Hello,

We build training equipment for automation courses and sell it through school and college dealers. We need a stepper-driven, four-axis desktop palletizing arm that lifts cartons with a vacuum tool. A light finger gripper for foam blocks and a separate control box complete the set. We expect to sell 300 a year. It is a mid-priced product: dealers compare prices, but they also send back anything that wears loose.

The cartons weigh up to 0.5 kg and have a top face of at least 100 x 70 mm. The arm must set them down level, on the bench or on a stack that stands 150 mm high with the new carton on it, out to 250 mm from its turning axis. It needs at least half a turn of swing, and a quarter turn should take no more than two seconds. Cartons should land within 2 mm of the same place each time. Students should be able to see how the motion reaches each joint.

The arm will be screwed to a classroom bench, with its footing on no more than 250 x 160 mm. Arm, gripper and control box together must stay under 4 kg. Power comes from our standard 12 V, 60 W adapter. Rooms are dry and heated, and the arm runs a few hours a day.

Students will make mistakes. Driving an axis past its end must not damage the arm, and a power cut must not let go of the carton at once. The off switch must be within reach without leaning into the arm's sweep. Programs come from a laptop by USB and from a phone by Bluetooth. A teacher should be able to change tools with one hex key.

We are a small sheet-metal and machining shop. We can't pay for moulds or press tools at this volume, and one person assembles each arm at a bench.

Regards

## Design

**How long the arm has to be**

The cartons stay level, so the tool always hangs straight down. I allow 60.5 mm from the wrist axis to the cup lips and put the shoulder 126 mm above the bench, over the waist drive. To pick from the bench, the wrist must then drop 65.5 mm below the shoulder. With two 150 mm links and the upper arm level, the reach is 150 + √(150² − 65.5²) = 285 mm. Two 130 mm links give 242 mm and miss the 250.

The wrist swings 90° either way, so the forearm may not rise above level while the cups hang down. At 250 mm out that puts the lips at 177 mm, enough for a 150 mm stack with some lift over it.

The worst load case is the arm stretched level with a full carton. I estimate 0.8 kg for the upper arm, 0.4 kg for the forearm and 0.17 kg for the tool, with the link centres 115 and 240 mm out. The shoulder then carries 9.81 × (0.67 × 0.30 + 0.4 × 0.24 + 0.8 × 0.115) = 3.8 N m. The elbow carries about 1.3 N m.

Unscrewed, the arm would tip. Over the front edge of the foot, 83 mm ahead of the waist, the stretched arm pulls 2.3 N m, and the 1.8 kg of base and turret holds back only 1.5. The bench screws are therefore part of the design.

**Where the motors go**

A classic palletizer keeps its motors at the base and levels the tool with parallelogram rods. That would take the elbow's 0.28 kg motor and 0.29 kg gearbox off the upper arm, worth about 0.7 N m at the shoulder. It costs a set of rods and pivots, each with its own play, and it hides what drives what. I choose an open chain with a motor for each joint, and the wrist motor keeps the tool level.

At the shoulder, a motor in line with a 20:1 planetary gearbox is the simple answer. The 0.32 N m motor at 1.1 A of its 1.3 gives 0.27 × 20 × 0.82 = 4.4 N m at standstill. Against 3.8 that is too little margin, and the unit would be 76 mm long. So motor and gearbox stand side by side on one plate, joined on its other face by a GT2 belt from 20 to 48 teeth. That makes 48:1 and 0.27 × 48 × 0.97 × 0.82 = 10.3 N m, just over the gearbox's 10 N m rating, so the current must come down to 1.06 A. I estimate 6 N m left at 45°/s.

Waist and elbow use the same scheme, and the wrist the belt alone:

- Waist: 4:1 and belt, 9.6:1 in all, just over 3.2 N m peak. Reaching 60°/s in a quarter of a second takes about 0.4 N m, for 0.094 kg m² of arm and load.
- Elbow: 10:1 and belt, 24:1 in all. At 0.9 A it gives 6.5 N m peak against 1.3.
- Wrist: a flat 0.18 N m motor and a 3:1 belt give 0.52 N m. A level carton needs little of it. Turned to point outward, tool and carton ask at least 0.33 N m.

**Keeping the load over the middle**

The upper arm is 48 mm wide and hangs on one side of the turret. The forearm folds back inward, so the cups' centre lies 1 mm from the waist's plane. About the shoulder gearbox's output face, the upper arm's sideways pull is then partly balanced by the forearm and load. The gearbox's own bearings carry the link, through a keyed hub. At 10 N m the key presses on 8 × 1.5 mm of hub at 4.5 mm radius, which is 185 MPa. 6061 yields at about 275, which leaves little for shocks, so the hubs are 7075.

The waist is different, because it sees the whole tilting moment. A tilt of 0.1° there moves a carton 0.5 mm at 300 mm. I don't leave that to an 8 mm gearbox shaft. A slim crossed roller bearing, 30 x 41 x 5, is clamped on the gearbox and takes the tilt alone. The shaft only turns the hub.

**Lifting and not letting go**

Four 20 mm bellows cups stand on a 37 x 62 pattern, so the lips cover 57 x 82 mm. At half a bar of vacuum each holds 254 mm² × 0.05 = 12.7 N, 51 N together against a 4.9 N carton. One cup could hold the weight; four keep the carton from tilting. They are fed in a row, so one leaking cup weakens all four.

The three-way valve joins the cups to the pump when its coil is off, and only current vents them. In a power cut the pump's flaps hold the vacuum for as long as the leaks allow.

**Students at the controls**

Each axis homes on a Hall switch and meets metal 3° past both ends of its range. The hardest hit is the shoulder driven down with the arm's weight behind it: 13.8 N m at 31 mm radius is 445 N on a 7 mm post. It acts 8.5 mm from the plate and is held by the preload of one M3 screw. Driven into the bench instead, the shoulder tilts the base with its full 10 N m, and 100 mm out it presses the cups down with (10 + 1.4) / 0.10 = 114 N. A hand under them takes the same, so a guard or a force limit is needed before release.

An open belt would draw a finger into its pulley with up to 0.4 / 0.00637 = 63 N, at the waist. So each belt has a clear cover, 1.5 mm thick, on two hexagon spacers. It closes the loop between the pulleys, and the gap between belt and plate is 4.5 mm at most.

The rocker switch on the control box cuts every drive. About 0.5 m of cable lets the box stand clear of the sweep. The lid is aluminium, so it has a window over the Bluetooth aerial.

**Plate, bar and one print**

At 300 a year without moulds or press tools, the frame is laser-cut plate. 6061 is used flat and 5052 where it is folded; only the gripper's frame is flat 5052. Bores that set a link's length are reamed in one jig. Hubs, posts and bearing housings are turned. Apart from the two FR4 circuit boards and the belt covers, which are milled from clear PETG sheet, the only plastic piece I make is the small carrier for the wrist board, which is printed. Motors, gearboxes, pulleys, belts, bearings, pump, valve, cups and driver modules are bought.

One wrapped 9 mm trunk carries 37 cores: 16 for motors, 6 for home switches, 2 for the pump, 7 for the wrist board and 6 kept free for brakes. With supply cores of their own the switches would take 12 and fill the trunk, so all four share two. It is clipped once to each link up to the forearm, with a loop for each joint it passes, and ends in a D-sub plug. The air hose has its own loops.

**Building and looking after it**

Base drive, turret, upper arm and cup tool are each built aside and screwed on in that order; the forearm is closed round the wrist on the arm. Belts are tightened by sliding each motor 0.8 mm either way in its slots. The covers of the shoulder and wrist belts come off for it: one hides a motor screw, and the other's spacers hold the motor. The base motor's screws are reached through the foot, so the arm must come off the bench to retension that belt. Tools change with two M3 screws; the hose pulls off the valve and the gripper's plug goes into the wrist board.

**Check against the brief**

- Load 0.5 kg: met on torque at every joint with the carton level; the side load on the arm gearboxes' bearings is to be tested. A tall carton turned outward can overload the wrist, so the controller must refuse that pose.
- Carton face 100 x 70: met, 82 x 57 needed, long side across the arm.
- Reach 250 mm: met, 285 at the bench. Stack 150 mm: met, 177 at full radius.
- Half a turn: met, 240°. Quarter turn in 2 s: met by calculation, 1.75 s.
- Cartons level: the wrist sets it fore and aft; sideways sag is to be tested.
- Nothing wears loose in daily use: to be tested.
- Placing within 2 mm: to be tested. One full step at the waist is 0.8 mm at 250 mm, and gearbox play comes on top.
- Motion in view: met for the arm's three belts, which run under clear covers. The waist's shows only edge-on, in the 16 mm between its decks, and the planetary gears are hidden in their housings. A question for the buyer: would that and an opened gearbox beside the arm do, at its extra cost?
- Footing: met, 204 x 140. Cable loops hang out behind and beside it.
- Under 4 kg: 3.55 kg by estimate as drawn; to be weighed with the brakes.
- 12 V, 60 W: 3.6 A at most by estimate as drawn; the brakes' current is still to be added.
- Overrun: stops on every axis. Still to be tested are the shoulder post at full torque, and the wrist's 5 mm shaft with the cups driven into the bench. First the post needs a spigot in its plate, as 445 N at a friction of 0.15 asks 3 kN of its M3 screw, and the shaft must be sized for up to 114 × 0.0385 = 4.4 N m.
- Carton held in a power cut: to be tested for time.
- Arm held in a power cut: missed. There are no brakes, so the arm itself sinks and should be parked before switching off. It can sink onto a student's hand, so before release the shoulder and elbow need brakes on their belt side that hold without current and can be freed by hand. Still to be worked out are their torque, their place beside the pulleys and belt covers, and their switching, all within the 0.45 kg and 1.4 A still free. The model doesn't have the brakes yet.
- Switch outside the sweep: met if the box is placed at its cable's length: 0.5 m against a sweep of 300 + 60.5 = 361 mm, plus any carton turned outward.
- USB and Bluetooth: the box has an opening for the USB plug and a Bluetooth module; both links are to be tested. The controller module with the USB socket isn't in the model yet, and the HC-06 serves no iPhones: they need a Bluetooth Low Energy module.
- One key for tools: met, 2.5 mm.
- 300 a year without moulds or press tools: met. Price: not costed; gearboxes and waist bearing must be quoted first.
- Dry rooms, a few hours a day: the metals suit the rooms; motor and driver heat and gearbox life are still to be worked out.
- One person at a bench: built in groups; the hours are to be timed.

Three limits remain. The arm can't turn a carton about the vertical, so its heading follows the waist; the buyer must say if rows have to be straight. Nothing notices lost steps until the next homing, so the controller must home before each job. The gripper's 0.03 N m leaves about half a newton at each finger, which suits foam blocks and little else.

design.py (build123d, millimetres) builds the pieces and their assembly, and ends with product, the parts list, where each made piece names the folder of its shop programs. Its other words: bodies: what moves as one, the first standing still; joins: how the copies of a body hold; joints: a tree, each at 0 in the pose drawn; stops: copies that meet at the end of a range; couples: gears, screws, belts and cables; cables: drawn only; order: each copy with the way it comes from, and how far; show: about six seconds of the product at work; stands: false if it is held, hung or bolted down; mounted: what a wall, door or bench holds; beside: lies by the product; yearly: how many are made in a year; spec: the ratings, loads, sizes and flows of such a product; drives: what moves each axis; tools: tool points with their payload. Part 1 of 4:

FILE: design.py
"""Four-axis stepper palletizing arm with a four-cup vacuum tool, a spare gripper and a controller box."""
import functools
import math

from build123d import *


def polar(r, angle, about=(0, 0)):
    return (about[0] + r * math.cos(math.radians(angle)), about[1] + r * math.sin(math.radians(angle)))


def circle_of(r, count, first=45, about=(0, 0)):
    return [polar(r, first + k * 360 / count, about) for k in range(count)]


def square_of(side, about=(0, 0)):
    return circle_of(side / math.sqrt(2), 4, 45, about)


def both_sides(points):
    """The points and their mirror images across the y axis."""
    return [*points, *[(-x, *rest) for x, *rest in reversed(points)]]


# ---------------------------------------------------------------- axes
SHOULDER_Z, UPPER_ARM, FOREARM = 126, 150, 150
UPPER_ANGLE, FORE_ANGLE, TOOL_ANGLE = 21, -43.5, 3  # above the horizontal
WAIST_SWING, SHOULDER_RISE, ELBOW_FOLD, WRIST_SWING = 120, 130, 135, 90  # ranges; each axis homes at one end
OVERRUN, STOP_POST, STOP_PLAY = 3, 10.5, 0.5  # each stop post meets metal so many degrees past the range; its length; its room in its track
SHOULDER = (0, SHOULDER_Z)
ELBOW = polar(UPPER_ARM, UPPER_ANGLE, SHOULDER)
WRIST = polar(FOREARM, FORE_ANGLE, ELBOW)
ELBOW_BEND, WRIST_BEND = UPPER_ANGLE - FORE_ANGLE, TOOL_ANGLE - 90 - FORE_ANGLE

# ---------------------------------------------------------------- fasteners
CLEAR = {2: 2.4, 3: 3.4, 4: 4.5, 5: 5.5}
CAP_HEAD = {2: (3.8, 1.5), 3: (5.5, 2.5), 4: (7, 3)}  # across, key
BUTTON_HEAD = {3: (5.7, 1.65, 2), 4: (7.6, 2.2, 2.5)}  # across, high, key
NUT = {2: (4, 1.6), 3: (5.5, 2.4), 4: (7, 3.2), 5: (8, 4.7)}  # across flats, high
PITCH = {2: 0.4, 3: 0.5, 4: 0.7, 5: 0.8}
CLINCH_HOLE = 4.2  # self-clinching nut M3
KEY = {3: (2, 1.5), 4: (2.5, 2)}  # of countersunk and of set screws
SUNK_HEAD = 2.24  # ISO 10642: head to thread diameter
LEAD_IN, PILOT_PLAY, BOND_GAP = 0.3, 0.02, 0.03
POST_D, POST_THREAD, POST_DRILLED = 7, 7.5, 8.5
STANDOFF, STANDOFF_TAPPED = {3: (5, 5), 2: (8, 2.5)}, 4  # male-female hexagon spacers: body and stud; depth of the thread
CLIP_REACH, LEAD_CLIP_REACH, CLIP_T, LEAD_D = 12, 6, 1.6, 3  # P-clips for the trunk and for one motor's wires

# ---------------------------------------------------------------- drive units
NEMA_SIDE, NEMA_HOLES, NEMA_PILOT, SHAFT_D, SHAFT_FLAT = 42.3, 31, 22, 5, 2  # NEMA 17 face
BASE_MOTOR, SHOULDER_MOTOR, ELBOW_MOTOR, WRIST_MOTOR, MOTOR_SHAFT = 38, 34, 40, 23, 23
GEARBOX_D, GEARBOX_INPUT, GEARBOX_RING, RING_GEAR_D, INPUT_SHAFT = 42, 13, 18, 34, 25
ARM_GEARBOX, ARM_PILOT, ARM_BOLTS = 42, 25, circle_of(16, 4)  # output face
BASE_GEARBOX, BASE_PILOT, BASE_BOLTS, BASE_SHAFT, BASE_KEY = 39, 35, circle_of(23.5, 4), 25, 16  # output face and shaft
BASE_RATIO, SHOULDER_STAGES, ELBOW_RATIO, PILOT_H = 4, (5, 4), 10, 1.5  # ratios
COVER_SCREW_AT = (17, 7)  # one of the gearbox's own screws; it holds nothing of the arm
OUTPUT_D, KEY_W, KEYWAY_TO, HUB_REACH, SHAFT_SHORT = 8, 3, 5.4, 10, 0.6  # keyed output shaft; gearbox face to link plate; its end inside the hub
HUB_D, HUB_LENGTH, HUB_COLLAR, HUB_COLLAR_T, HUB_PILOT, HUB_PILOT_H, HUB_BOLTS = 25, 6.5, 27.5, 1, 13, 3, circle_of(9.5, 4)
HUB_WASHER_T = 1.6  # DIN 7349, thick enough to bridge the bore
BELT_PITCH, BELT_W, BELT_BACK, BELT_TOOTH, PITCH_LINE = 2, 6, 0.63, 0.75, 0.25  # GT2 profile
SMALL_TEETH, WRIST_TEETH, LARGE_TEETH = 20, 16, 48
PULLEY_SET, WRIST_PULLEY_SET, BELT_EDGE, SET_SCREW_Z = 6, 4.5, 1.5, 12.5  # motor face to pulley; pulley end to belt and screws
WRIST_PULLEY_H, WRIST_PULLEY_BOLTS = 15, circle_of(7.3, 2, 0)
BASE_BELT, SHOULDER_BELT, ELBOW_BELT, WRIST_BELT = 158, 164, 188, 178
COVER_SPACER = (12, 6)  # hexagon spacers under the belt covers: body and stud
COVER_AT = ((19.5, 26), (27.5, 17), (29.5, 16.5))  # spacers at waist, shoulder and elbow: along the belt from its large pulley, and to either side


def pitch_radius(teeth):
    return teeth * BELT_PITCH / (2 * math.pi)


def centres(belt, teeth=SMALL_TEETH):
    """Centre distance of the two pulleys on a belt of that length."""
    straight = belt - (teeth + LARGE_TEETH) * BELT_PITCH / 2
    step = pitch_radius(LARGE_TEETH) - pitch_radius(teeth)
    return (straight + math.sqrt(straight**2 - 8 * step**2)) / 4


SENSOR_REACH, MAGNET_D, MAGNET_HOLE = 10, 4, 4.1  # Hall switch: screw to sensing spot
PEG_REACH, PEG_D, PEG_HOLE = 5.5, 2, 2.1  # the peg that keeps a switch from turning on its screw
MAGNET_H, ARM_MAGNET_H = 4, 5  # glued flush with a face; over gaps up to 2 they give 850 gauss or more, and the switch needs 350

# ---------------------------------------------------------------- base (x forward, y to the far side)
FOOT_T, LOWER_DECK_T, POST_H, DECK_T = 6, 6, 16, 4
POST_Z = FOOT_T + LOWER_DECK_T
DECK_Z = POST_Z + POST_H
DECK_TOP = DECK_Z + DECK_T
FOOT_HEEL = [(-45, -17), (-60, -32), (-121, -32), (-121, -70), (-97, -70), (-94, -67), (-75, -67), (-72, -70)]
FOOT_TOES = [(47, -70), (83, -45), (83, -21), (57, 0, 4), (83, 21), (83, 45), (-15, 47, 10), (-38, 70, 6)]
BENCH_HOLES = [(-112, -61), (-112, 61), (74, -31), (74, 31)]
FOOT_BOLTS = both_sides([(39, -62), (21, 24)])
POSTS = both_sides([(26, -62), (26, 11)])
LOWER_DECK_EDGE = both_sides([(14, -67), (17, -70), (45, -70), (45, -55), (31, -49), (31, 23), (25, 30)])
DECK_EDGE = both_sides([(28, -68), (31, -65), (31, -11), (34, -7), (34, 9), (19, 24)])
BASE_MOTOR_AT = (0, -centres(BASE_BELT))
BASE_MOTOR_SCREWS, KEY_HOLE, HEAD_HOLE = square_of(NEMA_HOLES, BASE_MOTOR_AT), 6, 7  # ways through the foot for a key and for the posts' screws
CLIP_AT = (-44, 55)  # trunk clip
RING_D, RING_H, RING_EDGE, RING_Z = 55, 9, 0.5, DECK_TOP + BASE_GEARBOX
BIG_BEARING, BIG_SHOULDERS, BIG_PLAY = (30, 41, 5), (33.5, 37), 0.01  # slim crossed roller bearing, and the diameters that bear on its rings
RING_LIP, CLAMP_GAP = 1, 0.2  # the gaps let the screws clamp the bearing's rings
OUTER_SPACER, INNER_SPACER = RING_H - RING_LIP - BIG_BEARING[2], HUB_REACH - RING_H + RING_LIP
WAIST_NECK, WAIST_FLANGE_T, WAIST_BOLTS, WAIST_SET_Z, WAIST_KEY_ANGLE = 18, 1, circle_of(12, 4), 10, 135  # waist hub
WAIST_FOOT, WAIST_TOP = -INNER_SPACER - BIG_BEARING[2] - WAIST_FLANGE_T, BASE_SHAFT - HUB_REACH
THIN = 1.5  # covers, guides and guards
GUARD_Y, GUARD_SPACER = -73, STANDOFF[3][0]
GUARD_TOP = DECK_TOP + BASE_MOTOR + GUARD_SPACER + THIN
GUARD_WALL = Plane.XZ.offset(-GUARD_Y - THIN)
GUARD_SLOTS = [(68, -6, 7), (68, 17, 31), (63, -26, -16), (63, -6, 35), (63, 41, 53), (58, -26, -16), (58, -6, 35), (58, 41, 53),
               (52, -26, -7), (52, 2, 12), (52, 23, 49)]  # height, from, to
PUMP_X, PUMP_Y, PUMP_D, PUMP_HEAD, PUMP_BOSS, PUMP_PORT_Y, PUMP_SCREWS = 42, -57, 27, 25, 10, -68.4, circle_of(10.3, 3, 90)
PUMP_FLOOR, PUMP_BRACKET_T, PUMP_FEET = Plane.XY.offset(DECK_TOP + GUARD_SPACER), 2, [(26.5, -27), (26.5, -12)]
PUMP_Z = PUMP_FLOOR.origin.Z + PUMP_BRACKET_T + PUMP_D / 2
BASE_SENSOR_R, STOP_R = 33, 34
BASE_MAGNET = polar(BASE_SENSOR_R, WAIST_SWING - 90)


def waist_stop(x, y):
    """Place of the screw under the turntable whose head meets that of the guard screw at (x, y), OVERRUN past the waist's range."""
    r, head = math.hypot(x, y), CAP_HEAD[3][0]
    apart = math.acos((r**2 + STOP_R**2 - head**2) / (2 * r * STOP_R))
    return polar(STOP_R, math.degrees(math.atan2(y, x) + apart) + WAIST_SWING + OVERRUN)


WAIST_STOPS = both_sides([waist_stop(*BASE_MOTOR_SCREWS[0])])  # one for each end of the range

# ---------------------------------------------------------------- turret (plates: x forward, y up from the shoulder, z to the near side)
TURNTABLE_Z, TURNTABLE_T, PLATE_T = RING_Z + HUB_REACH, 4, 3
TURRET_Z = TURNTABLE_Z + TURNTABLE_T
TURNTABLE_EDGE = [(-3, -38), (31, -38), (37, -27), (37, 20), (14, 46), (-20, 46), (-27, 30), (-27, -14)]
TURRET_NEAR = 17
TURRET_FAR = TURRET_NEAR - ARM_GEARBOX
TURRET_FOOT = TURRET_Z - SHOULDER_Z
BRACKET_X, BRACKET_W, BRACKET_H, BRACKET_FOOT = (20, -3), 34, 20, 17
BRACKET_WALL_HOLES, BRACKET_FOOT_HOLES = both_sides([(6, 13.5)]), both_sides([(8.5, 12.5)])
SHOULDER_MOTOR_DROP = 19.5
SHOULDER_MOTOR_AT = (math.sqrt(centres(SHOULDER_BELT) ** 2 - SHOULDER_MOTOR_DROP**2), -SHOULDER_MOTOR_DROP)
SHOULDER_SENSOR_R = 19
TAB_X, TAB_W, TAB_H, TAB_SLOT = (22, -8), 8, 3, (8.15, 3.6)  # a tab on each plate stands in the turntable and sets the shoulder's direction
TURRET_CLIP_AT, LEAD_CLIP_AT = (-21, 8), (0, -25)  # on the turntable and on the near plate

# ---------------------------------------------------------------- upper arm (x along it from the elbow, y up, z to the near side)
UPPER_FAR = TURRET_NEAR + HUB_REACH
UPPER_NEAR = UPPER_FAR + PLATE_T + ARM_GEARBOX
UPPER_TOP, UPPER_ROOF = 29, (-55, 13)
ELBOW_MOTOR_AT = (-centres(ELBOW_BELT), 0)
UPPER_POSTS = [(-108.5, 9.5), (-108.5, -0.5)]
ELBOW_MAGNET_R = 28.5
ELBOW_SENSOR_ANGLE = -32
SHOULDER_STOP, ELBOW_STOP = (31, -20), (24, 125)  # stop posts: radius and angle about their joints
STOP_POSTS = [polar(*SHOULDER_STOP, (-UPPER_ARM, 0)), polar(*ELBOW_STOP)]
ROOT_CLIP_AT = (-128, 6)  # on the far plate
UPPER_GUIDE_AT = (-6, 62)  # middle along the arm, near edge
GUIDE_LENGTH, GUIDE_W, GUIDE_H, GUIDE_HOSE, GUIDE_TRUNK = 33, 27, 15.5, (6.5, 9.5), (18.5, 10.5)
GUIDE_HOLES = both_sides([(8, 6.5)])

# ---------------------------------------------------------------- forearm (same axes, from the elbow)
FORE_T, FORE_R, FORE_GAP = 2, 23, 24
FORE_NEAR = UPPER_FAR + PLATE_T - HUB_REACH - FORE_T
FORE_FAR = FORE_NEAR - FORE_GAP - FORE_T
FORE_FACE = FORE_NEAR + FORE_T
WRIST_MOTOR_DROP = 4.5
WRIST_MOTOR_AT = (FOREARM - math.sqrt(centres(WRIST_BELT, WRIST_TEETH) ** 2 - WRIST_MOTOR_DROP**2), -WRIST_MOTOR_DROP)
FORE_POSTS = [(20, 12), (48, -7.5), (123, 17), (123, -19)]
ELBOW_SENSOR_AT = polar(SENSOR_REACH, 0, polar(ELBOW_MAGNET_R, ELBOW_SENSOR_ANGLE))
CARRIER_T, CARRIER_SIDE_SCREWS, FORE_GUIDE_AT = 8, (42, 61), (51.5, 18)  # on the carrier: x along the arm, y out from the plate
CARRIER_EDGE = [(34, 0), (77, 0), (77, 24), (28, 24), (28, 14), (34, 14)]
DRIVER_EDGE = [(34, 4), (77, 4), (77, 24), (28, 24), (28, 14), (34, 14)]
DRIVER_HOLES, BOARD_T = [(32, 19.5), (73, 19.5)], 1.6
DRIVER_SOCKETS = {"trunk": (46, 8.5), "gripper": (60.5, 19.3), "valve": (67.5, 9), "spare": (74.2, 9.5)}
XH_PITCH, XH_H, XH_MATED = 2.5, 7, 9.8  # JST XH: bare socket, and with its plug
SMALL_BEARING = (5, 16, 5)  # 625
HOUSING_D, HOUSING_BORE, HOUSING_T, HOUSING_SEAT = 38, 13, 4.5, 3
HOUSING_BOLTS = [polar(15.5, angle) for angle in (0, 117, -117)]  # the rear two carry the wrist's stop posts
WRIST_SENSOR_ANGLE, WRIST_MAGNET_R, WRIST_FLOAT, WRIST_BORE = 60, 6, 0.2, 5.1
COLLAR_D, COLLAR_LENGTH, COLLAR_DISC, COLLAR_DISC_Z = 7.5, FORE_GAP - 2 * HOUSING_SEAT + WRIST_FLOAT, (19, 7), 5.7
COLLAR_SCREW, COLLAR_SCREW_Z = 10, COLLAR_DISC_Z + COLLAR_DISC[1] / 2
COLLAR_MAGNET = polar(WRIST_MAGNET_R, WRIST_SENSOR_ANGLE + WRIST_SWING)  # from the collar's screw

# ---------------------------------------------------------------- wrist and tool (x forward from the wrist, y up, z to the near side)
WRIST_PLATE_Z = FORE_NEAR + WRIST_PULLEY_SET + WRIST_PULLEY_H
TOOL_SCREWS = both_sides([(7.5, -21.5)])
VALVE_POSTS, VALVE_SPACER = [(5, 18.5), (5, 8.5)], STANDOFF[2][0]
VALVE_BRACKET_Z = WRIST_PLATE_Z + PLATE_T + VALVE_SPACER
VALVE_WALL, VALVE_AT, VALVE_SIZE, VALVE_TIES = 17, (7, 44), (11, 12, 19), (-2.2, 21.2)  # its wall's x; its foot's y and middle z
TIE_SLOTS, TIE_SLOT = (2.2, 6.2), (3.2, 2)  # behind the valve, clear of the bend
TOOL_DROP, CUP_CARRIER_T = 31, 2  # wrist axis to the carrier
TOOL_BOLTS = both_sides([(7, -26), (7, -3)])  # on the carrier: x forward, y to the far side
CUP_X, CUP_Y = 18.5, (-30, 32)
CUPS = both_sides([(CUP_X, CUP_Y[0]), (CUP_X, CUP_Y[1])])
STEM_AF, STEM_H, CUP_H, BARB_WASHER, WASHER_SQUEEZE, BARB_HEX, BARB_LENGTH = 10, 9, 18.5, 0.8, 0.2, 2.5, 6
HOSE_D, HOSE_BORE, HOSE_LOOP, TRUNK_D = 5, 3, 43.5, 9
PORT_Z = -TOOL_DROP - CUP_CARRIER_T - STEM_H / 2
HOSE_SEAT = STEM_AF / 2 + BARB_WASHER + BARB_HEX

# ---------------------------------------------------------------- spare gripper (x toward the tips, z out of its face)
JAW_MODULE, JAW_TEETH, JAW_T, JAW_BACKLASH = 1.25, 12, 4, 0.2
JAW_Y = JAW_MODULE * JAW_TEETH / 2
JAW_BOSS = JAW_Y - 1.25 * JAW_MODULE + 0.4
GRIPPER_T = 3
JAW_Z, GRIPPER_HALF, GRIPPER_FLATS, JAW_BUSH_D, JAW_BORE, JAW_SCREW, WASHER_T = 3.5, 17, 3, 6, 5.1, 8, 0.5
GRIPPER_EARS = both_sides([(17.5, 8 - JAW_Y)])  # 28BYJ-48: ears 35 apart, shaft 8 off centre
TIP_SCREWS = [(13.5, 4.5), (19, 2.5)]  # from the jaw's pivot
GRIPPER_BOSS = 9.2
GRIPPER_POSE = ((96, -101, 17.5), 80, 12.8, 10.8)

# ---------------------------------------------------------------- controller (x along its front, y to its back)
BOX_AT, BOX_HEADING = (106.5, 158.5), 41
BOX_LENGTH, BOX_DEPTH, BOX_FLOOR, BOX_TOP = 120, 80, 3, 48.5
LID_SCREWS, LIP = both_sides([(43, -32), (43, 32)]), 10
BOARD_HALF, BOARD_FRONT, BOARD_BACK, MAIN_BOARD_HOLES, BOARD_POST = 58, -30, 40, both_sides([(54, -26), (54, 35.5)]), 20
MAIN_BOARD_Z = BOX_FLOOR + THIN + BOARD_POST
# D-sub 37: flange, screw spacing, shell (width, height, length), the middle's height over the board, and the flange's thickness
DSUB_X, DSUB_FLANGE, DSUB_SCREWS, DSUB_SHELL, DSUB_RISE, DSUB_T = -15, (69.4, 12.5), 63.5, (54.8, 7.9, 5.8), 6.25, 1
DSUB_Z, DSUB_HOLES, DSUB_HOOD = MAIN_BOARD_Z + BOARD_T + DSUB_RISE, both_sides([(DSUB_SCREWS / 2, 0)]), 38
DSUB_SET_BACK = 9.12  # its two board locks, from the board's edge
BOARD_Y = BOX_DEPTH / 2 - THIN - DSUB_T - BOARD_BACK  # the board's origin in the box; the places below are on the board
BOARD_POSTS = [(x, y + BOARD_Y) for x, y in MAIN_BOARD_HOLES]
TERMINAL_AT, USB_Y, RADIO_AT, DRIVER_X, DRIVER_Y = (51.5, -15), 11.5, (20.9, -0.4), (-43, -27, -11, 5), 9.5
SOCKETS = {"fan": (-52, -13), "switch": (40, -25)}
SWITCH_AT, AERIAL_WINDOW, DRIVER_H = (35, 15), (30, 12), 5
FAN_Z, FAN_T, FAN_HOLES = 26, 7, square_of(32)


# ================================================================ sketches and features
def outline(points, radius=0):
    """A polygon with rounded corners; a third number is that corner's own radius."""
    with BuildSketch() as sketch:
        Polygon(*[p[:2] for p in points], align=None)
        radii = [(Vector(x, y), own[0] if own else radius) for x, y, *own in points]
        for r in sorted({r for _, r in radii} - {0}):
            fillet([v for v in sketch.vertices() if any(own == r and (Vector(v) - p).length < 1e-6 for p, own in radii)], r)
    return sketch.sketch


def motor_cutout(at, pilot):
    """Opening and four slots in which a motor slides along x to tension its belt."""
    with BuildSketch() as sketch:
        with Locations(at):
            Circle(pilot / 2)
        with Locations(*square_of(NEMA_HOLES, at)):
            SlotCenterToCenter(1.6, CLEAR[3])
    return sketch.sketch


def stop_track(r, first, last, ears):
    """Ears to add to a plate, and the track to cut from it, for a stop post at radius r that meets metal at the angles first and last."""
    half, spare = POST_D / 2 + STOP_PLAY, math.degrees(STOP_PLAY / r)
    with BuildSketch() as lobes:
        with Locations(*[polar(r - half, angle) for angle in ears]):
            Circle(6)
    with BuildSketch() as track:
        SlotArc(Edge.make_circle(r, start_angle=first + spare, end_angle=last - spare), 2 * half)
    return lobes.sketch, track.sketch


def fold(face, a, b, t, leg, angle=90, windows=()):
    """Folds a flange on the edge a-b of a sheet that stands t thick on face, with the metal to the right of a-b.
    The inside radius is t. leg: its length, corners or sketch past the bend. windows: (from, to, back, along) through the bend.
    Gives the flange's plane: x from a to b, y away from the bend."""
    a, b = (face.from_local_coords((*p[:2], 0)) for p in (a, b))
    edge, length = Plane(a, (b - a).normalized(), face.z_dir), (b - a).length
    hinge = Axis(edge.from_local_coords((0, 0, 2 * t if angle > 0 else -t)), edge.x_dir * math.copysign(1, angle))
    revolve(Face(Wire.make_polygon([a, b, b + face.z_dir * t, a + face.z_dir * t])), hinge, abs(angle))
    turn = Axis((0, 0, 0), hinge.direction), abs(angle)
    flange = Plane(hinge.position + (a - hinge.position).rotate(*turn), edge.x_dir, edge.z_dir.rotate(*turn))
    leg = [(0, 0), (length, 0), (length, leg, 1.5), (0, leg, 1.5)] if isinstance(leg, (int, float)) else leg
    shape = outline(leg) if isinstance(leg, list) else leg
    extrude(flange * shape, amount=t, dir=flange.z_dir)
    for start, end, back, along in windows:
        low = -0.5 if angle > 0 else -t - along
        add(edge * Pos(start, -back, low) * Solid.make_box(end - start, back + 2 * t + 0.5, 2 * t + along + 0.5), mode=Mode.SUBTRACT)
    return flange


def drill(face, points, d, depth):
    """Plain holes from face along its z."""
    add([face * Pos(*p) * Solid.make_cylinder(d / 2, depth) for p in points], mode=Mode.SUBTRACT)


def pilot_bore(at, d, z, up=True):
    """A reamed bore with a lead-in on the face at height z."""
    mouth = Pos(*at, z) * Rot(180 * up, 0, 0)
    add(mouth * Solid.make_cylinder(d / 2, 10), mode=Mode.SUBTRACT)
    add(mouth * Solid.make_cone(d / 2 + LEAD_IN, d / 2, LEAD_IN), mode=Mode.SUBTRACT)


def countersink(places, d):
    """For ISO 10642 heads."""
    with Locations(*places):
        CounterSinkHole(CLEAR[d] / 2, SUNK_HEAD * d / 2, counter_sink_angle=90)


def section(points):
    """Half section (radius, z) of a round piece."""
    return Plane.XZ * outline(points)


def hexagon(across_flats):
    with BuildSketch() as sketch:
        RegularPolygon(across_flats / 2, 6, major_radius=False)
    return sketch.sketch


def cut_square(side, corner):
    half = side / 2
    return outline(both_sides([(half - corner, -half), (half, corner - half), (half, half - corner), (half - corner, half)]))


def facing(origin, x_dir, z_dir):
    return Plane(origin, x_dir, z_dir)


# ================================================================ base
def make_foot():
    with BuildPart() as part:
        with BuildSketch():
            add(outline([*FOOT_HEEL, *FOOT_TOES, *[(x, -y) for x, y in reversed(FOOT_HEEL)]], 2))
            with Locations(*BENCH_HOLES):
                SlotCenterToCenter(3, 6, mode=Mode.SUBTRACT)
        extrude(amount=FOOT_T)
        drill(Plane.XY, BASE_MOTOR_SCREWS, KEY_HOLE, FOOT_T)
        drill(Plane.XY, POSTS, HEAD_HOLE, FOOT_T)
        with Locations(*[Pos(*p) * Rot(180, 0, 0) for p in FOOT_BOLTS]):
            CounterSinkHole(CLEAR[4] / 2, 4.5, counter_sink_angle=90)  # ISO 10642 M4
        drill(Plane.XY, [CLIP_AT], 3, FOOT_T)
    return part.part


def make_lower_deck():
    with BuildPart() as part:
        with BuildSketch():
            add(outline(LOWER_DECK_EDGE, 1.5))
            with Locations((0, BASE_MOTOR_AT[1] / 2)):
                SlotCenterToCenter(-BASE_MOTOR_AT[1], 24, rotation=90, mode=Mode.SUBTRACT)  # room for the pulley hubs
            with Locations(BASE_MOTOR_AT):
                RectangleRounded(NEMA_HOLES + KEY_HOLE, NEMA_HOLES + KEY_HOLE, KEY_HOLE / 2, mode=Mode.SUBTRACT)  # a key reaches the motor's sliding screws
        extrude(amount=LOWER_DECK_T)
        drill(Plane.XY, FOOT_BOLTS, CLEAR[4], LOWER_DECK_T)
        drill(Plane.XY, POSTS, CLEAR[3], LOWER_DECK_T)
    return part.part


def make_spacer(d, bore, length):
    with BuildPart() as part:
        Cylinder(d / 2, length, align=(Align.CENTER, Align.CENTER, Align.MIN))
        chamfer(part.edges().filter_by(GeomType.CIRCLE), LEAD_IN)
        Hole(bore / 2)
    return part.part


def make_post(length):
    """Tapped M3 at both ends."""
    with BuildPart() as part:
        Cylinder(POST_D / 2, length, align=(Align.CENTER, Align.CENTER, Align.MIN))
        chamfer(part.edges().filter_by(GeomType.CIRCLE), LEAD_IN)
        for end in (Plane.XY, facing((0, 0, length), (1, 0, 0), (0, 0, -1))):
            drill(end, [(0, 0)], 3, POST_THREAD)
            drill(end, [(0, 0)], 3 - PITCH[3], POST_DRILLED)
    return part.part


def make_deck_post():
    return make_post(POST_H)


def make_stop_post():
    """Tapped M3 through."""
    return make_spacer(POST_D, 3, STOP_POST)


def make_upper_deck():
    with BuildPart() as part:
        with BuildSketch():
            add(outline(DECK_EDGE, 1.5))
            add(Pos(*BASE_MOTOR_AT) * Rot(0, 0, 90) * motor_cutout((0, 0), 25), mode=Mode.SUBTRACT)
        extrude(amount=DECK_T)
        pilot_bore((0, 0), NEMA_PILOT, DECK_T)
        drill(Plane.XY, POSTS + square_of(NEMA_HOLES), CLEAR[3], DECK_T)
        drill(Plane.XY, PUMP_FEET + both_sides([(COVER_AT[0][1], -COVER_AT[0][0])]), 3, DECK_T)
    return part.part


def make_bearing_ring():
    """Its lip clamps the waist bearing's outer ring on the outer spacer; z = 0 is the gearbox's face. That bearing alone takes the arm's tilting moment."""
    outer, seat, lip = RING_D / 2, (BIG_BEARING[1] + BIG_PLAY) / 2, BIG_SHOULDERS[1] / 2
    with BuildPart() as part:
        revolve(section([(seat + LEAD_IN, CLAMP_GAP), (outer, CLAMP_GAP), (outer, RING_H - RING_EDGE), (outer - RING_EDGE, RING_H), (lip, RING_H),
                         (lip, RING_H - RING_LIP), (seat, RING_H - RING_LIP), (seat, CLAMP_GAP + LEAD_IN)]))
        countersink([(*p, RING_H) for p in BASE_BOLTS], 3)
    return part.part


def make_bearing_spacer(d, bore, length):
    with BuildPart() as part:
        revolve(section([(bore / 2 + LEAD_IN, 0), (d / 2, 0), (d / 2, length - LEAD_IN), (d / 2 - LEAD_IN, length), (bore / 2, length), (bore / 2, LEAD_IN)]))
    return part.part


def make_outer_spacer():
    """Centres the bearing ring on the gearbox's pilot"""
    return make_bearing_spacer(BIG_BEARING[1] - PILOT_PLAY, BASE_PILOT, OUTER_SPACER)


def make_inner_spacer():
    """Between the waist bearing's inner ring and the turntable"""
    return make_bearing_spacer(BIG_SHOULDERS[0], BIG_BEARING[0] + 0.1, INNER_SPACER)


def make_waist_hub():
    """The turntable lies on z = 0 and draws the flange against the bearing's inner ring. Two set screws in the neck, one on the key, lock it to the shaft."""
    bore, flange, seat, neck, ledge = OUTPUT_D / 2, BIG_SHOULDERS[0] / 2, (BIG_BEARING[0] - BIG_PLAY) / 2, (WAIST_NECK - PILOT_PLAY) / 2, WAIST_FOOT + WAIST_FLANGE_T
    with BuildPart() as part:
        revolve(section([(bore + LEAD_IN, WAIST_FOOT), (flange, WAIST_FOOT), (flange, ledge), (seat, ledge), (seat, -CLAMP_GAP - LEAD_IN), (seat - LEAD_IN, -CLAMP_GAP),
                         (neck, -CLAMP_GAP), (neck, WAIST_TOP - LEAD_IN), (neck - LEAD_IN, WAIST_TOP), (bore, WAIST_TOP), (bore, WAIST_FOOT + LEAD_IN)]))
        Box(KEYWAY_TO, KEY_W, 2 * BASE_SHAFT, align=(Align.MIN, Align.CENTER, Align.CENTER), mode=Mode.SUBTRACT)
        drill(Plane.XY.offset(WAIST_FOOT), WAIST_BOLTS, 3, -WAIST_FOOT)
        drill(Plane.YZ, [(0, WAIST_SET_Z)], 4, WAIST_NECK)
        drill(Plane.ZX, [(WAIST_SET_Z, 0)], 4, WAIST_NECK)
    return part.part


def make_hub():
    """Keyed to a gearbox shaft; the link plate sits on z = 0, over the pilot."""
    body, pilot, collar = HUB_D / 2, (HUB_PILOT - PILOT_PLAY) / 2, HUB_COLLAR / 2
    with BuildPart() as part:
        revolve(section([(OUTPUT_D / 2, -HUB_LENGTH), (body - LEAD_IN, -HUB_LENGTH), (body, LEAD_IN - HUB_LENGTH), (body, -HUB_COLLAR_T),
                         (collar, -HUB_COLLAR_T), (collar, 0), (pilot, 0), (pilot, HUB_PILOT_H - LEAD_IN), (pilot - LEAD_IN, HUB_PILOT_H), (OUTPUT_D / 2, HUB_PILOT_H)]))
        pilot_bore((0, 0), OUTPUT_D, -HUB_LENGTH, up=False)
        Box(KEYWAY_TO, KEY_W, 30, align=(Align.MIN, Align.CENTER, Align.CENTER), mode=Mode.SUBTRACT)
        drill(Plane.XY.offset(-HUB_LENGTH), HUB_BOLTS, 3, HUB_LENGTH)
    return part.part


def make_pump_guard():
    """Drawn upright as it stands on the base: a slotted wall, and a roof on the motor's back."""
    wall, top, left, right = GUARD_WALL, GUARD_TOP - 2 * THIN, -28, 55
    with BuildPart() as part:
        with BuildSketch(wall):
            add(outline([(left, top), (left, 46, 1.5), (-19, 46, 1), (-19, 48.5, 1), (-10, 48.5, 1), (-10, 46, 1), (48, 46, 2), (right, 50, 2), (right, top)]))
            for z, start, end in GUARD_SLOTS:
                with Locations(((start + end) / 2, z)):
                    SlotOverall(end - start, 2.5, mode=Mode.SUBTRACT)
            with Locations((-2.5, 52), (17, 52)):
                Circle(2.25, mode=Mode.SUBTRACT)
        extrude(amount=THIN)
        start = GUARD_Y + 2 * THIN
        roof_edge = [(left, start), (right, start), (right, -44, 2), (21, -44, 2), (21, -24, 2), (15.5, -24.5, 1), (8, -28, 2),
                     (-8, -28, 2), (-15.5, -24.5, 1), (-21, -24, 2), (-21, -44, 2), (left, -44, 2)]
        fold(wall, (left, top), (right, top), THIN, [(x - left, y - start, *r) for x, y, *r in roof_edge], -90, [(6, 13, 4, 2), (68, 74, 4, 2)])
        roof = Plane.XY.offset(GUARD_TOP - THIN)
        drill(roof, BASE_MOTOR_SCREWS, CLEAR[3], THIN)
        drill(roof, [(0, -BASE_SENSOR_R - SENSOR_REACH)], CLEAR[2], THIN)
        drill(roof, [(0, PEG_REACH - BASE_SENSOR_R - SENSOR_REACH)], PEG_HOLE, THIN)
    return part.part


def make_pump_bracket():
    """The pump lies on its floor and is screwed to its round face; drawn as it stands on the base."""
    t, r, left = PUMP_BRACKET_T, PUMP_D / 2, 22.5
    rise, root = r - t, PUMP_Y + t  # the pump's axis above the bend, and where the bend starts
    chord = math.sqrt(r**2 - rise**2)
    right, axis = PUMP_X + chord, (chord, rise)
    with BuildSketch() as face:
        with Locations(axis):
            Circle(r)
        add(outline([axis, (chord, 0), (right - left, 0), (right - left, rise + r, 6), (chord, rise + r)]))
        Rectangle(4 * r, r, align=(Align.CENTER, Align.MAX), mode=Mode.SUBTRACT)
        with Locations(axis):
            Circle(PUMP_BOSS / 2 + 0.25, mode=Mode.SUBTRACT)
            RectangleRounded(10, 4.6, 1, align=(Align.MIN, Align.CENTER), mode=Mode.SUBTRACT)  # lets the suction elbow through
    with BuildPart() as part:
        extrude(PUMP_FLOOR * outline([(left, root), (right, root), (right, -29, 3), (31, -19, 3), (31, -7.5, 2), (left, -7.5, 2)]), amount=t)
        drill(PUMP_FLOOR, PUMP_FEET, CLEAR[3], t)
        wall = fold(PUMP_FLOOR, (right, root), (left, root), t, face.sketch)
        drill(wall, [(chord - x, rise + y) for x, y in PUMP_SCREWS], CLEAR[2], t)
    return part.part


# ================================================================ belt covers
def make_belt_cover(belt, fixings, teeth=SMALL_TEETH):
    """Clear plate over a belt's open loop, in the belt's axes. It stays clear of both pulleys while the motor slides."""
    span = centres(belt, teeth)
    with BuildPart() as part:
        with BuildSketch():
            add(outline([(13, -15.5), (span - 6, -10), (span - 6, 10), (13, 15.5)], 1))
            for x, y in fixings:
                with Locations((x, y / 2)):
                    SlotCenterToCenter(abs(y), 10, rotation=90)
            with Locations((0, 0)):
                Circle(18, mode=Mode.SUBTRACT)
            with Locations((span, 0)):
                Circle(9.2, mode=Mode.SUBTRACT)
        extrude(amount=THIN)
        drill(Plane.XY, fixings, CLEAR[3], THIN)
    return part.part


def make_base_belt_cover():
    return make_belt_cover(BASE_BELT, COVER_FIXINGS[0])


def make_shoulder_belt_cover():
    return make_belt_cover(SHOULDER_BELT, COVER_FIXINGS[1])


def make_elbow_belt_cover():
    return make_belt_cover(ELBOW_BELT, COVER_FIXINGS[2])


def make_wrist_belt_cover():
    return make_belt_cover(WRIST_BELT, COVER_FIXINGS[3], WRIST_TEETH)


# ================================================================ turret
NEAR_BRACKET = Pos(BRACKET_X[0], -TURRET_NEAR - PLATE_T, TURRET_Z) * Rot(0, 0, 180)
FAR_BRACKET = Pos(BRACKET_X[1], PLATE_T - TURRET_FAR, TURRET_Z)
BRACKET_FEET = [tuple((place * Pos(*p)).position)[:2] for place in (NEAR_BRACKET, FAR_BRACKET) for p in BRACKET_FOOT_HOLES]
NEAR_WALL_HOLES, FAR_WALL_HOLES = ([(x + dx, TURRET_FOOT + z) for dx, z in BRACKET_WALL_HOLES] for x in BRACKET_X)


WAIST_HUB = Pos(0, 0, TURNTABLE_Z) * Rot(0, 0, WAIST_KEY_ANGLE)


def tab(x):
    """The corners of a tab under a turret plate."""
    return [(x - TAB_W / 2, TURRET_FOOT, 0), (x - TAB_W / 2, TURRET_FOOT - TAB_H, 0.8), (x + TAB_W / 2, TURRET_FOOT - TAB_H, 0.8), (x + TAB_W / 2, TURRET_FOOT, 0)]


def make_turntable():
    with BuildPart() as part:
        with BuildSketch():
            add(outline(TURNTABLE_EDGE, 1.5))
            with Locations(*zip(TAB_X, (-TURRET_NEAR - PLATE_T / 2, PLATE_T / 2 - TURRET_FAR))):
                Rectangle(*TAB_SLOT, mode=Mode.SUBTRACT)
        extrude(amount=TURNTABLE_T)
        pilot_bore((0, 0), WAIST_NECK, 0, up=False)
        drill(Plane.XY.rotated((0, 0, WAIST_KEY_ANGLE)), WAIST_BOLTS, CLEAR[3], TURNTABLE_T)
        drill(Plane.XY, [*BRACKET_FEET, *WAIST_STOPS, TURRET_CLIP_AT], 3, TURNTABLE_T)
        drill(Plane.XY, [BASE_MAGNET], MAGNET_HOLE, TURNTABLE_T)
    return part.part


def make_turret_bracket():
    """The wall's back lies on y = 0 and the foot points to +y."""
    half, root, high = BRACKET_W / 2, 2 * PLATE_T, BRACKET_H - 2 * PLATE_T
    with BuildPart() as part:
        extrude(outline(both_sides([(half, root), (half, BRACKET_FOOT - 4, 1), (half - 4, BRACKET_FOOT, 1)])), amount=PLATE_T)
        fold(Plane.XY, (half, root), (-half, root), PLATE_T,
             [(0, 0), (BRACKET_W, 0), (BRACKET_W, high - 3, 1), (BRACKET_W - 6, high, 1), (6, high, 1), (0, high - 3, 1)])
        drill(Plane.XY, BRACKET_FOOT_HOLES, CLEAR[3], PLATE_T)
        drill(Plane.XZ.offset(-PLATE_T), BRACKET_WALL_HOLES, CLEAR[3], PLATE_T)
    return part.part


def make_turret_near_plate():
    """Carries the shoulder gearbox's output face and stops the shoulder at both ends."""
    r, angle = SHOULDER_STOP
    low, high = angle - OVERRUN, angle + SHOULDER_RISE + OVERRUN
    ear, track = stop_track(r, low, high, [high + 11])
    with BuildPart() as part:
        with BuildSketch():
            add(outline([(-4, TURRET_FOOT), *tab(TAB_X[0]), (31, TURRET_FOOT), (31, -4), (19, 22, 5), (0, 26, 5), (-17, 23, 5), (-22, 10, 5), (-22, -16, 5)], 1.5))
            add(ear)
            add(track, mode=Mode.SUBTRACT)
        extrude(amount=PLATE_T)
        pilot_bore((0, 0), ARM_PILOT, 0, up=False)
        drill(Plane.XY, ARM_BOLTS + NEAR_WALL_HOLES, CLEAR[3], PLATE_T)
        drill(Plane.XY, [LEAD_CLIP_AT], 3, PLATE_T)
        drill(Plane.XY, [(-SENSOR_REACH, SHOULDER_SENSOR_R)], 2, PLATE_T)
        drill(Plane.XY, [(PEG_REACH - SENSOR_REACH, SHOULDER_SENSOR_R)], PEG_HOLE, PLATE_T)
    return part.part


def make_turret_far_plate():
    with BuildPart() as part:
        with BuildSketch():
            add(outline([(-22, TURRET_FOOT), *tab(TAB_X[1]), (61, TURRET_FOOT), (64, -38), (64, -4), (60, 2), (20, 22), (-22, 22, 4)], 1.5))
            add(motor_cutout(SHOULDER_MOTOR_AT, 25), mode=Mode.SUBTRACT)
        extrude(amount=PLATE_T)
        pilot_bore((0, 0), NEMA_PILOT, PLATE_T)
        drill(Plane.XY, square_of(NEMA_HOLES) + FAR_WALL_HOLES, CLEAR[3], PLATE_T)
        (along, aside), tilt = COVER_AT[1], bearing_to((0, 0), SHOULDER_MOTOR_AT)
        drill(Plane.XY, [polar(along, tilt, polar(side * aside, tilt + 90)) for side in (1, -1)], 3, PLATE_T)
    return part.part


# ================================================================ upper arm
SHOULDER_MAGNET = polar(SHOULDER_SENSOR_R, 90 - SHOULDER_RISE, (-UPPER_ARM, 0))
ELBOW_MAGNET = polar(ELBOW_MAGNET_R, ELBOW_SENSOR_ANGLE - ELBOW_FOLD)


def make_upper_arm_far_plate():
    """Runs from the shoulder hub to the elbow gearbox's output face."""
    with BuildPart() as part:
        with BuildSketch():
            add(outline([(-UPPER_ARM - 23, -23.5, 20), (-125, -23.5), (-112, -19.5), (-62, -22), (-23, -22), (-11, -32), (-2, -33.5), (8, -22), (23, -14, 8),
                         (23, 14, 8), (13, 26), (-55, 26), (-100, 23), (-UPPER_ARM - 23, 23, 20)], 3))
            with Locations((-16, -21), (-10, -26)):
                Circle(2, mode=Mode.SUBTRACT)
            with Locations((-130.5, -17.5)):
                SlotOverall(8, 3, mode=Mode.SUBTRACT)
        extrude(amount=PLATE_T)
        pilot_bore((0, 0), ARM_PILOT, PLATE_T)
        pilot_bore((-UPPER_ARM, 0), HUB_PILOT, 0, up=False)
        drill(Plane.XY, ARM_BOLTS + UPPER_POSTS + STOP_POSTS + [(x - UPPER_ARM, y) for x, y in HUB_BOLTS], CLEAR[3], PLATE_T)
        drill(Plane.XY, [ROOT_CLIP_AT], 3, PLATE_T)
        drill(Plane.XY, [SHOULDER_MAGNET, ELBOW_MAGNET], MAGNET_HOLE, PLATE_T)
    return part.part


def make_upper_arm_near_plate():
    """A fork round the elbow gearbox's pilot, closed behind the belt, with the arm's roof folded over and a lip at its tip."""
    (back, front), root, jaw = UPPER_ROOF, UPPER_TOP - 2 * PLATE_T, NEMA_PILOT / 2 + 0.1
    with BuildPart() as part:
        with BuildSketch():
            add(outline([(-113, -4.5), (-103, -5), (-93, -8), (-86, -21), (16, -21), (20, -17), (20, -jaw, 1), (-12, -jaw, 0), (-12, jaw, 0), (20, jaw, 1),
                         (20, 18), (front + 2, root - 1, 0), (front, root - 1, 0), (front, root, 0), (back, root, 0), (back, root - 1.5, 0.9),
                         (back - 2, root - 1.5, 0.9), (back - 2, UPPER_TOP, 1),  # bend relief
                         (-84, 21, 8), (-100, 18.5), (-104, 13.5), (-113, 13.5)], 1.5))
            add(motor_cutout(ELBOW_MOTOR_AT, 30), mode=Mode.SUBTRACT)
            add(outline([(-98, 5.5), (-89, 6.5), (-88, -3), (-95, -3)], 1.5), mode=Mode.SUBTRACT)
            with Locations((-84.5, -12.5)):
                SlotOverall(8, 3.6, rotation=-60, mode=Mode.SUBTRACT)
        extrude(amount=PLATE_T)
        drill(Plane.XY, square_of(NEMA_HOLES) + UPPER_POSTS, CLEAR[3], PLATE_T)
        drill(Plane.XY, [(-COVER_AT[2][0], side * COVER_AT[2][1]) for side in (1, -1)], 3, PLATE_T)
        length, reach = front - back, ARM_GEARBOX - PLATE_T - 1
        roof = fold(Plane.XY, (back, root), (front, root), PLATE_T,
                    [(0, 0), (length, 0), (length, 3), (length - 3, 3), (length - 3, 6), (length - 1, 6), (length - 1, reach), (0, reach, 4)],
                    -90, [(38, 53, 1, 1)])
        lip = fold(roof, (length - 1, reach), (length - 1, 6), PLATE_T, [(0, 0), (reach - 6, 0), (reach - 6, 9, 2), (6, 9, 2), (0, 4, 2)], -50)
        drill(lip, [(20, 4.5), (27, 4.5)], 4, PLATE_T)
        drill(roof, [(UPPER_GUIDE_AT[0] - back + x, UPPER_NEAR - PLATE_T - UPPER_GUIDE_AT[1] + y) for x, y in GUIDE_HOLES], 3, PLATE_T)
    return part.part


def make_upper_arm_post():
    return make_post(ARM_GEARBOX)


def make_rear_cover():
    """Hood over the leads at the root of the upper arm."""
    crown, brow, chin = [(-143, 17.5), (-123, 24)], [(-119, 23.5), (-109, 14)], [(-113, -6), (-123, -21)]
    with BuildPart() as part:
        extrude(outline([*crown, (-122, 21), (-120.5, 22), *brow, (-110, 13), (-104, 13, 1.5), (-104, -4.5, 1.5), (-114.5, -4.5), *chin, (-124.5, -20), (-135, -21, 2),
                         (-141, -27, 1), (-144, -26, 1), (-145, -13, 2), (-148, 8, 1.5), (-141.5, 11, 1)]), amount=THIN)
        drill(Plane.XY, UPPER_POSTS, CLEAR[3], THIN)
        fold(Plane.XY, *crown, THIN, 12, -90, [(6, 13, 3, 1)])
        fold(Plane.XY, *brow, THIN, 8, -90, [(2.5, 11.5, 2.5, 1)])
        apron = fold(Plane.XY, *chin, THIN, [(0, 0), (math.dist(*chin), 0), (math.dist(*chin), 14, 4), (12, 20, 3), (0, 20, 4)], -90, [(5, 12, 2.5, 1)])
        drill(apron, [(8, 11)], 11, THIN)
    return part.part


def make_guide(leg, width):
    """Each leg leads the hose through a hole and the trunk through a notch."""
    half, root = GUIDE_LENGTH / 2 - 2 * THIN, 2 * THIN
    with BuildPart() as part:
        extrude(outline([(-half, 0), (-4, 0), (-4, 2.5), (4, 2.5), (4, 0), (half, 0), (half, width), (-half, width)]), amount=THIN)
        drill(Plane.XY, GUIDE_HOLES, CLEAR[3], THIN)
        front = fold(Plane.XY, (half, width), (half, 0), THIN, [(width - y, z - root, *r) for y, z, *r in leg])
        drill(front, [(width - GUIDE_HOSE[0], GUIDE_HOSE[1] - root)], HOSE_D + 1, THIN)
        back = fold(Plane.XY, (-half, 0), (-half, width), THIN, [(y, z - root, *r) for y, z, *r in leg])
        drill(back, [(GUIDE_HOSE[0], GUIDE_HOSE[1] - root)], HOSE_D + 1, THIN)
    return part.part


def make_upper_arm_guide():
    y, z = GUIDE_TRUNK
    return make_guide([(0, 3), (GUIDE_W, 3), (GUIDE_W, 10, 1), (y + 5.5, 10, 1), (y + 5.5, z - 5, 3), (y - 5.5, z - 5, 3), (y - 5.5, GUIDE_H, 2),
                       (4, GUIDE_H, 2), (0, 11, 2)], GUIDE_W)


# ================================================================ forearm
def make_forearm_plate():
    """Both cheeks are the same piece; the near one stops the elbow at both ends."""
    r, angle = ELBOW_STOP
    straight, folded = angle - OVERRUN, angle + ELBOW_FOLD + OVERRUN
    ears, track = stop_track(r, straight, folded, [straight - 14, folded + 14])
    with BuildPart() as part:
        with BuildSketch():
            with BuildLine():
                Polyline((0, -FORE_R), (50, -FORE_R), (52, -19), (58, -19), (80, -28), (126, -27), polar(FORE_R, -80, (FOREARM, 0)))
                ThreePointArc(polar(FORE_R, -80, (FOREARM, 0)), (FOREARM + FORE_R, 0), (FOREARM, FORE_R))
                Line((FOREARM, FORE_R), (0, FORE_R))
                ThreePointArc((0, FORE_R), (-FORE_R, 0), (0, -FORE_R))
            make_face()
            add(ears)
            add(track, mode=Mode.SUBTRACT)
            add(motor_cutout(WRIST_MOTOR_AT, 30), mode=Mode.SUBTRACT)
            add(outline([(55, -6), (62, -10), (72, -10), (72, 0), (58, 0)], 1.5), mode=Mode.SUBTRACT)
            with Locations((43, -18.5)):
                SlotOverall(8, 3, mode=Mode.SUBTRACT)
            with Locations((116.5, 13)):
                SlotOverall(9, 3.5, rotation=85, mode=Mode.SUBTRACT)
        extrude(amount=FORE_T)
        pilot_bore((0, 0), HUB_PILOT, FORE_T)
        pilot_bore((FOREARM, 0), SMALL_BEARING[1], 0, up=False)
        side_screws = [(x, FORE_R - CARRIER_T / 2) for x in CARRIER_SIDE_SCREWS]
        drill(Plane.XY, HUB_BOLTS + FORE_POSTS + side_screws + [(x + FOREARM, y) for x, y in HOUSING_BOLTS], CLEAR[3], FORE_T)
        drill(Plane.XY, [ELBOW_SENSOR_AT], 2, FORE_T)
        drill(Plane.XY, [polar(PEG_REACH, 180, ELBOW_SENSOR_AT)], PEG_HOLE, FORE_T)
    return part.part


def make_forearm_post():
    return make_post(FORE_GAP)


CARRIER_TOP_HOLES = [(FORE_GUIDE_AT[0] + x, FORE_GUIDE_AT[1] - y) for x, y in GUIDE_HOLES]


def make_board_carrier():
    """Hangs from z = 0, flush with the forearm's top edge; y = 0 lies on the near cheek and -y points outward."""
    with BuildPart() as part:
        extrude(outline([(x, -y) for x, y in CARRIER_EDGE], 1), amount=-CARRIER_T)
        with BuildSketch(Plane.XY.offset(-CARRIER_T)):
            add(outline([(36.5, -5.5), (75.5, -5.5), (75.5, -15.5), (69, -15.5), (69, -22.5), (36.5, -22.5)], 1))  # room for the solder side
        extrude(amount=2, mode=Mode.SUBTRACT)
        drill(Plane.XY.offset(-CARRIER_T), [(x, -y) for x, y in DRIVER_HOLES], CLEAR[3], CARRIER_T)
        drill(Plane.XY.offset(-4.8), [(x, -y) for x, y in CARRIER_TOP_HOLES], 4, 4.8)
        drill(Plane.XZ, [(x, -CARRIER_T / 2) for x in CARRIER_SIDE_SCREWS], 4, 4.8)
    return part.part


def make_wrist_board():
    """Drives the gripper and the valve; its parts face down."""
    with BuildPart() as part:
        extrude(outline(DRIVER_EDGE, 1), amount=BOARD_T)
        drill(Plane.XY, DRIVER_HOLES, 3.2, BOARD_T)
    return part.part


def make_forearm_guide():
    return make_guide([(0, 3), (13, 3), (13, 12, 2), (GUIDE_W, 12, 1), (GUIDE_W, GUIDE_H, 1), (4, GUIDE_H, 2), (0, 11, 2)], 13)


WRIST_SENSOR_AT, WRIST_PEG_AT = (polar(WRIST_MAGNET_R + SENSOR_REACH - along, WRIST_SENSOR_ANGLE) for along in (0, PEG_REACH))


def make_bearing_housing():
    """Lies with z = 0 on a cheek; the bearing stands in both and centres them."""
    seat, outer = (SMALL_BEARING[1] + BOND_GAP) / 2, HOUSING_D / 2
    with BuildPart() as part:
        revolve(section([(seat + LEAD_IN, 0), (outer - LEAD_IN, 0), (outer, LEAD_IN), (outer, HOUSING_T), (HOUSING_BORE / 2, HOUSING_T),
                         (HOUSING_BORE / 2, HOUSING_SEAT), (seat, HOUSING_SEAT), (seat, LEAD_IN)]))
        drill(Plane.XY, HOUSING_BOLTS, CLEAR[3], HOUSING_T)
        drill(Plane.XY, [WRIST_SENSOR_AT], 2, HOUSING_T)
        drill(Plane.XY, [WRIST_PEG_AT], PEG_HOLE, HOUSING_T)
    return part.part


# ================================================================ wrist and suction tool
SHAFT_START = FORE_FAR - WRIST_FLOAT
SHAFT_SEAT, SHAFT_THREAD, SHAFT_HEAD = WRIST_PLATE_Z + 1.5 - SHAFT_START, 8.5, (8, 3.5)
SHAFT_COLLAR, SHAFT_RELIEF, SHAFT_PLAY = (7.5, 0.5), (3, 2), 0.01
FLAT_W, FLATS_Z = 5, (SMALL_BEARING[2] + COLLAR_SCREW_Z, FORE_NEAR + WRIST_PULLEY_SET + SET_SCREW_Z - SHAFT_START)

def make_wrist_shaft():
    """Hexagon head below z = 0, seat for two 625 bearings and the pulley, M4 end. Two flats in one plane clock the collar to the pulley."""
    r, tip = (SMALL_BEARING[0] - SHAFT_PLAY) / 2, SHAFT_SEAT + SHAFT_THREAD
    collar, under, relief, thread = SHAFT_COLLAR[0] / 2, -SHAFT_COLLAR[1], SHAFT_RELIEF[0] / 2, SHAFT_SEAT + SHAFT_RELIEF[1]
    with BuildPart() as part:
        extrude(Pos(0, 0, under) * hexagon(SHAFT_HEAD[0]), amount=-under - SHAFT_HEAD[1])
        revolve(section([(0, under), (collar, under), (collar, 0), (r, 0), (r, SHAFT_SEAT - LEAD_IN), (r - LEAD_IN, SHAFT_SEAT), (relief, SHAFT_SEAT), (relief, thread),
                         (2, thread), (2, tip - 0.5), (1.5, tip), (0, tip)]))
        with Locations(*[(0, SHAFT_FLAT, z) for z in FLATS_Z]):
            Box(2 * r, r, FLAT_W, align=(Align.CENTER, Align.MIN, Align.CENTER), mode=Mode.SUBTRACT)
    return part.part


def make_wrist_collar():
    """Spaces the two inner rings, and its disc carries the home magnet. Its screw, along x, bears on the shaft's flat, and its head meets the stop posts."""
    with BuildPart() as part:
        Cylinder(COLLAR_D / 2, COLLAR_LENGTH, align=(Align.CENTER, Align.CENTER, Align.MIN))
        with Locations((0, 0, COLLAR_DISC_Z)):
            Cylinder(COLLAR_DISC[0] / 2, COLLAR_DISC[1], align=(Align.CENTER, Align.CENTER, Align.MIN))
        Hole(WRIST_BORE / 2)
        drill(Plane.XY.offset(COLLAR_DISC_Z), [COLLAR_MAGNET], MAGNET_HOLE, MAGNET_H)
        with Locations((*COLLAR_MAGNET, COLLAR_DISC_Z + MAGNET_H)):
            Cone(MAGNET_HOLE / 2, 0, 0.3 * MAGNET_HOLE, align=(Align.CENTER, Align.CENTER, Align.MIN), mode=Mode.SUBTRACT)  # the drill's point
        drill(Plane.YZ, [(0, COLLAR_SCREW_Z)], 3, COLLAR_DISC[0])
    return part.part


def make_pulley_spacer():
    return make_spacer(8, WRIST_BORE, WRIST_PULLEY_SET - FORE_T)


def make_wrist_plate():
    with BuildPart() as part:
        extrude(outline([(-13, -26), (13, -26), (13, 23, 4), (-2, 23, 4), (-13, 6, 4)], 1.5), amount=PLATE_T)
        drill(Plane.XY, [(0, 0)], WRIST_BORE, PLATE_T)
        countersink([(*p, PLATE_T) for p in WRIST_PULLEY_BOLTS], 3)  # the cones set the plate to the pulley without play
        drill(Plane.XY, TOOL_SCREWS, CLEAR[3], PLATE_T)
        drill(Plane.XY, VALVE_POSTS, 2, PLATE_T)
    return part.part


def make_valve_bracket():
    root, top, low = VALVE_WALL - 2 * THIN, 33, -17
    with BuildPart() as part:
        with BuildSketch():
            add(outline([(root, low, 0), (root, top, 0), (root - 1.5, top, 0), (root - 1.5, 31), (7.5, 31), (5, 26.5, 0.8), (2.5, 26.5, 0.8), (2, 31), (-9.5, 31), (-15, 18, 3),
                         (-15, 8.5, 3), (-10, 2.5, 3), (-10, low, 3)], 1))
            add(outline([(-11, 14.5), (-1, 14.5), (-1.5, -6.5), (-7.5, -6.5), (-7.5, 4.5), (-11, 7)], 1.2), mode=Mode.SUBTRACT)
        extrude(amount=THIN)
        drill(Plane.XY, VALVE_POSTS, CLEAR[2], THIN)
        wall = fold(Plane.XY, (root, top), (root, low), THIN, [(0, 0), (top - low, 0), (top - low, 5, 1.5), (top - 2, 12.5, 2), (0, 12.5, 2)], -90,
                    [(top - 1.5, top + 11.5, 6, 1)])
        behind = VALVE_BRACKET_Z - THIN - VALVE_AT[1]
        with BuildSketch(wall):
            with Locations(*[(top - VALVE_AT[0] - y, behind + side) for y in VALVE_TIES for side in TIE_SLOTS]):
                Rectangle(*TIE_SLOT)  # slots for the valve's cable ties
        extrude(amount=THIN, mode=Mode.SUBTRACT)
    return part.part


def make_tool_bracket():
    """Foot on z = 0 over the cup carrier; the wall rises behind the wrist plate."""
    root = 2 * PLATE_T - WRIST_PLATE_Z
    with BuildPart() as part:
        extrude(outline(both_sides([(13, root), (13, 2, 3)])), amount=PLATE_T)
        fold(Plane.XY, (13, root), (-13, root), PLATE_T, 11)
        drill(Plane.XY, TOOL_BOLTS, CLEAR[3], PLATE_T)
        drill(Plane.XZ.offset(WRIST_PLATE_Z - PLATE_T), [(x, y + TOOL_DROP) for x, y in TOOL_SCREWS], 3, PLATE_T)
    return part.part


def make_cup_carrier():
    (near, far), root = CUP_Y, 20
    rib = [(root, far - 12), (root, near + 12)]
    with BuildPart() as part:
        with BuildSketch():
            add(outline(both_sides([(CUP_X + 6, near - 6, 3), (CUP_X + 6, near + 9, 1.5), (root - 2, near + 9, 1), (root - 2, near + 12, 1), rib[1], rib[0],
                                    (root - 2, far - 12, 1), (root - 2, far - 9, 1), (CUP_X + 6, far - 9, 1.5), (CUP_X + 6, far + 6, 3)])))
            with Locations((0, 18)):
                RectangleRounded(18, 24, 4, mode=Mode.SUBTRACT)
        extrude(amount=CUP_CARRIER_T)
        drill(Plane.XY, CUPS, CLEAR[5], CUP_CARRIER_T)
        drill(Plane.XY, TOOL_BOLTS, CLEAR[3], CUP_CARRIER_T)
        fold(Plane.XY, *rib, CUP_CARRIER_T, 5, -90)
        fold(Plane.XY, *[(-x, y) for x, y in reversed(rib)], CUP_CARRIER_T, 5, -90)
    return part.part
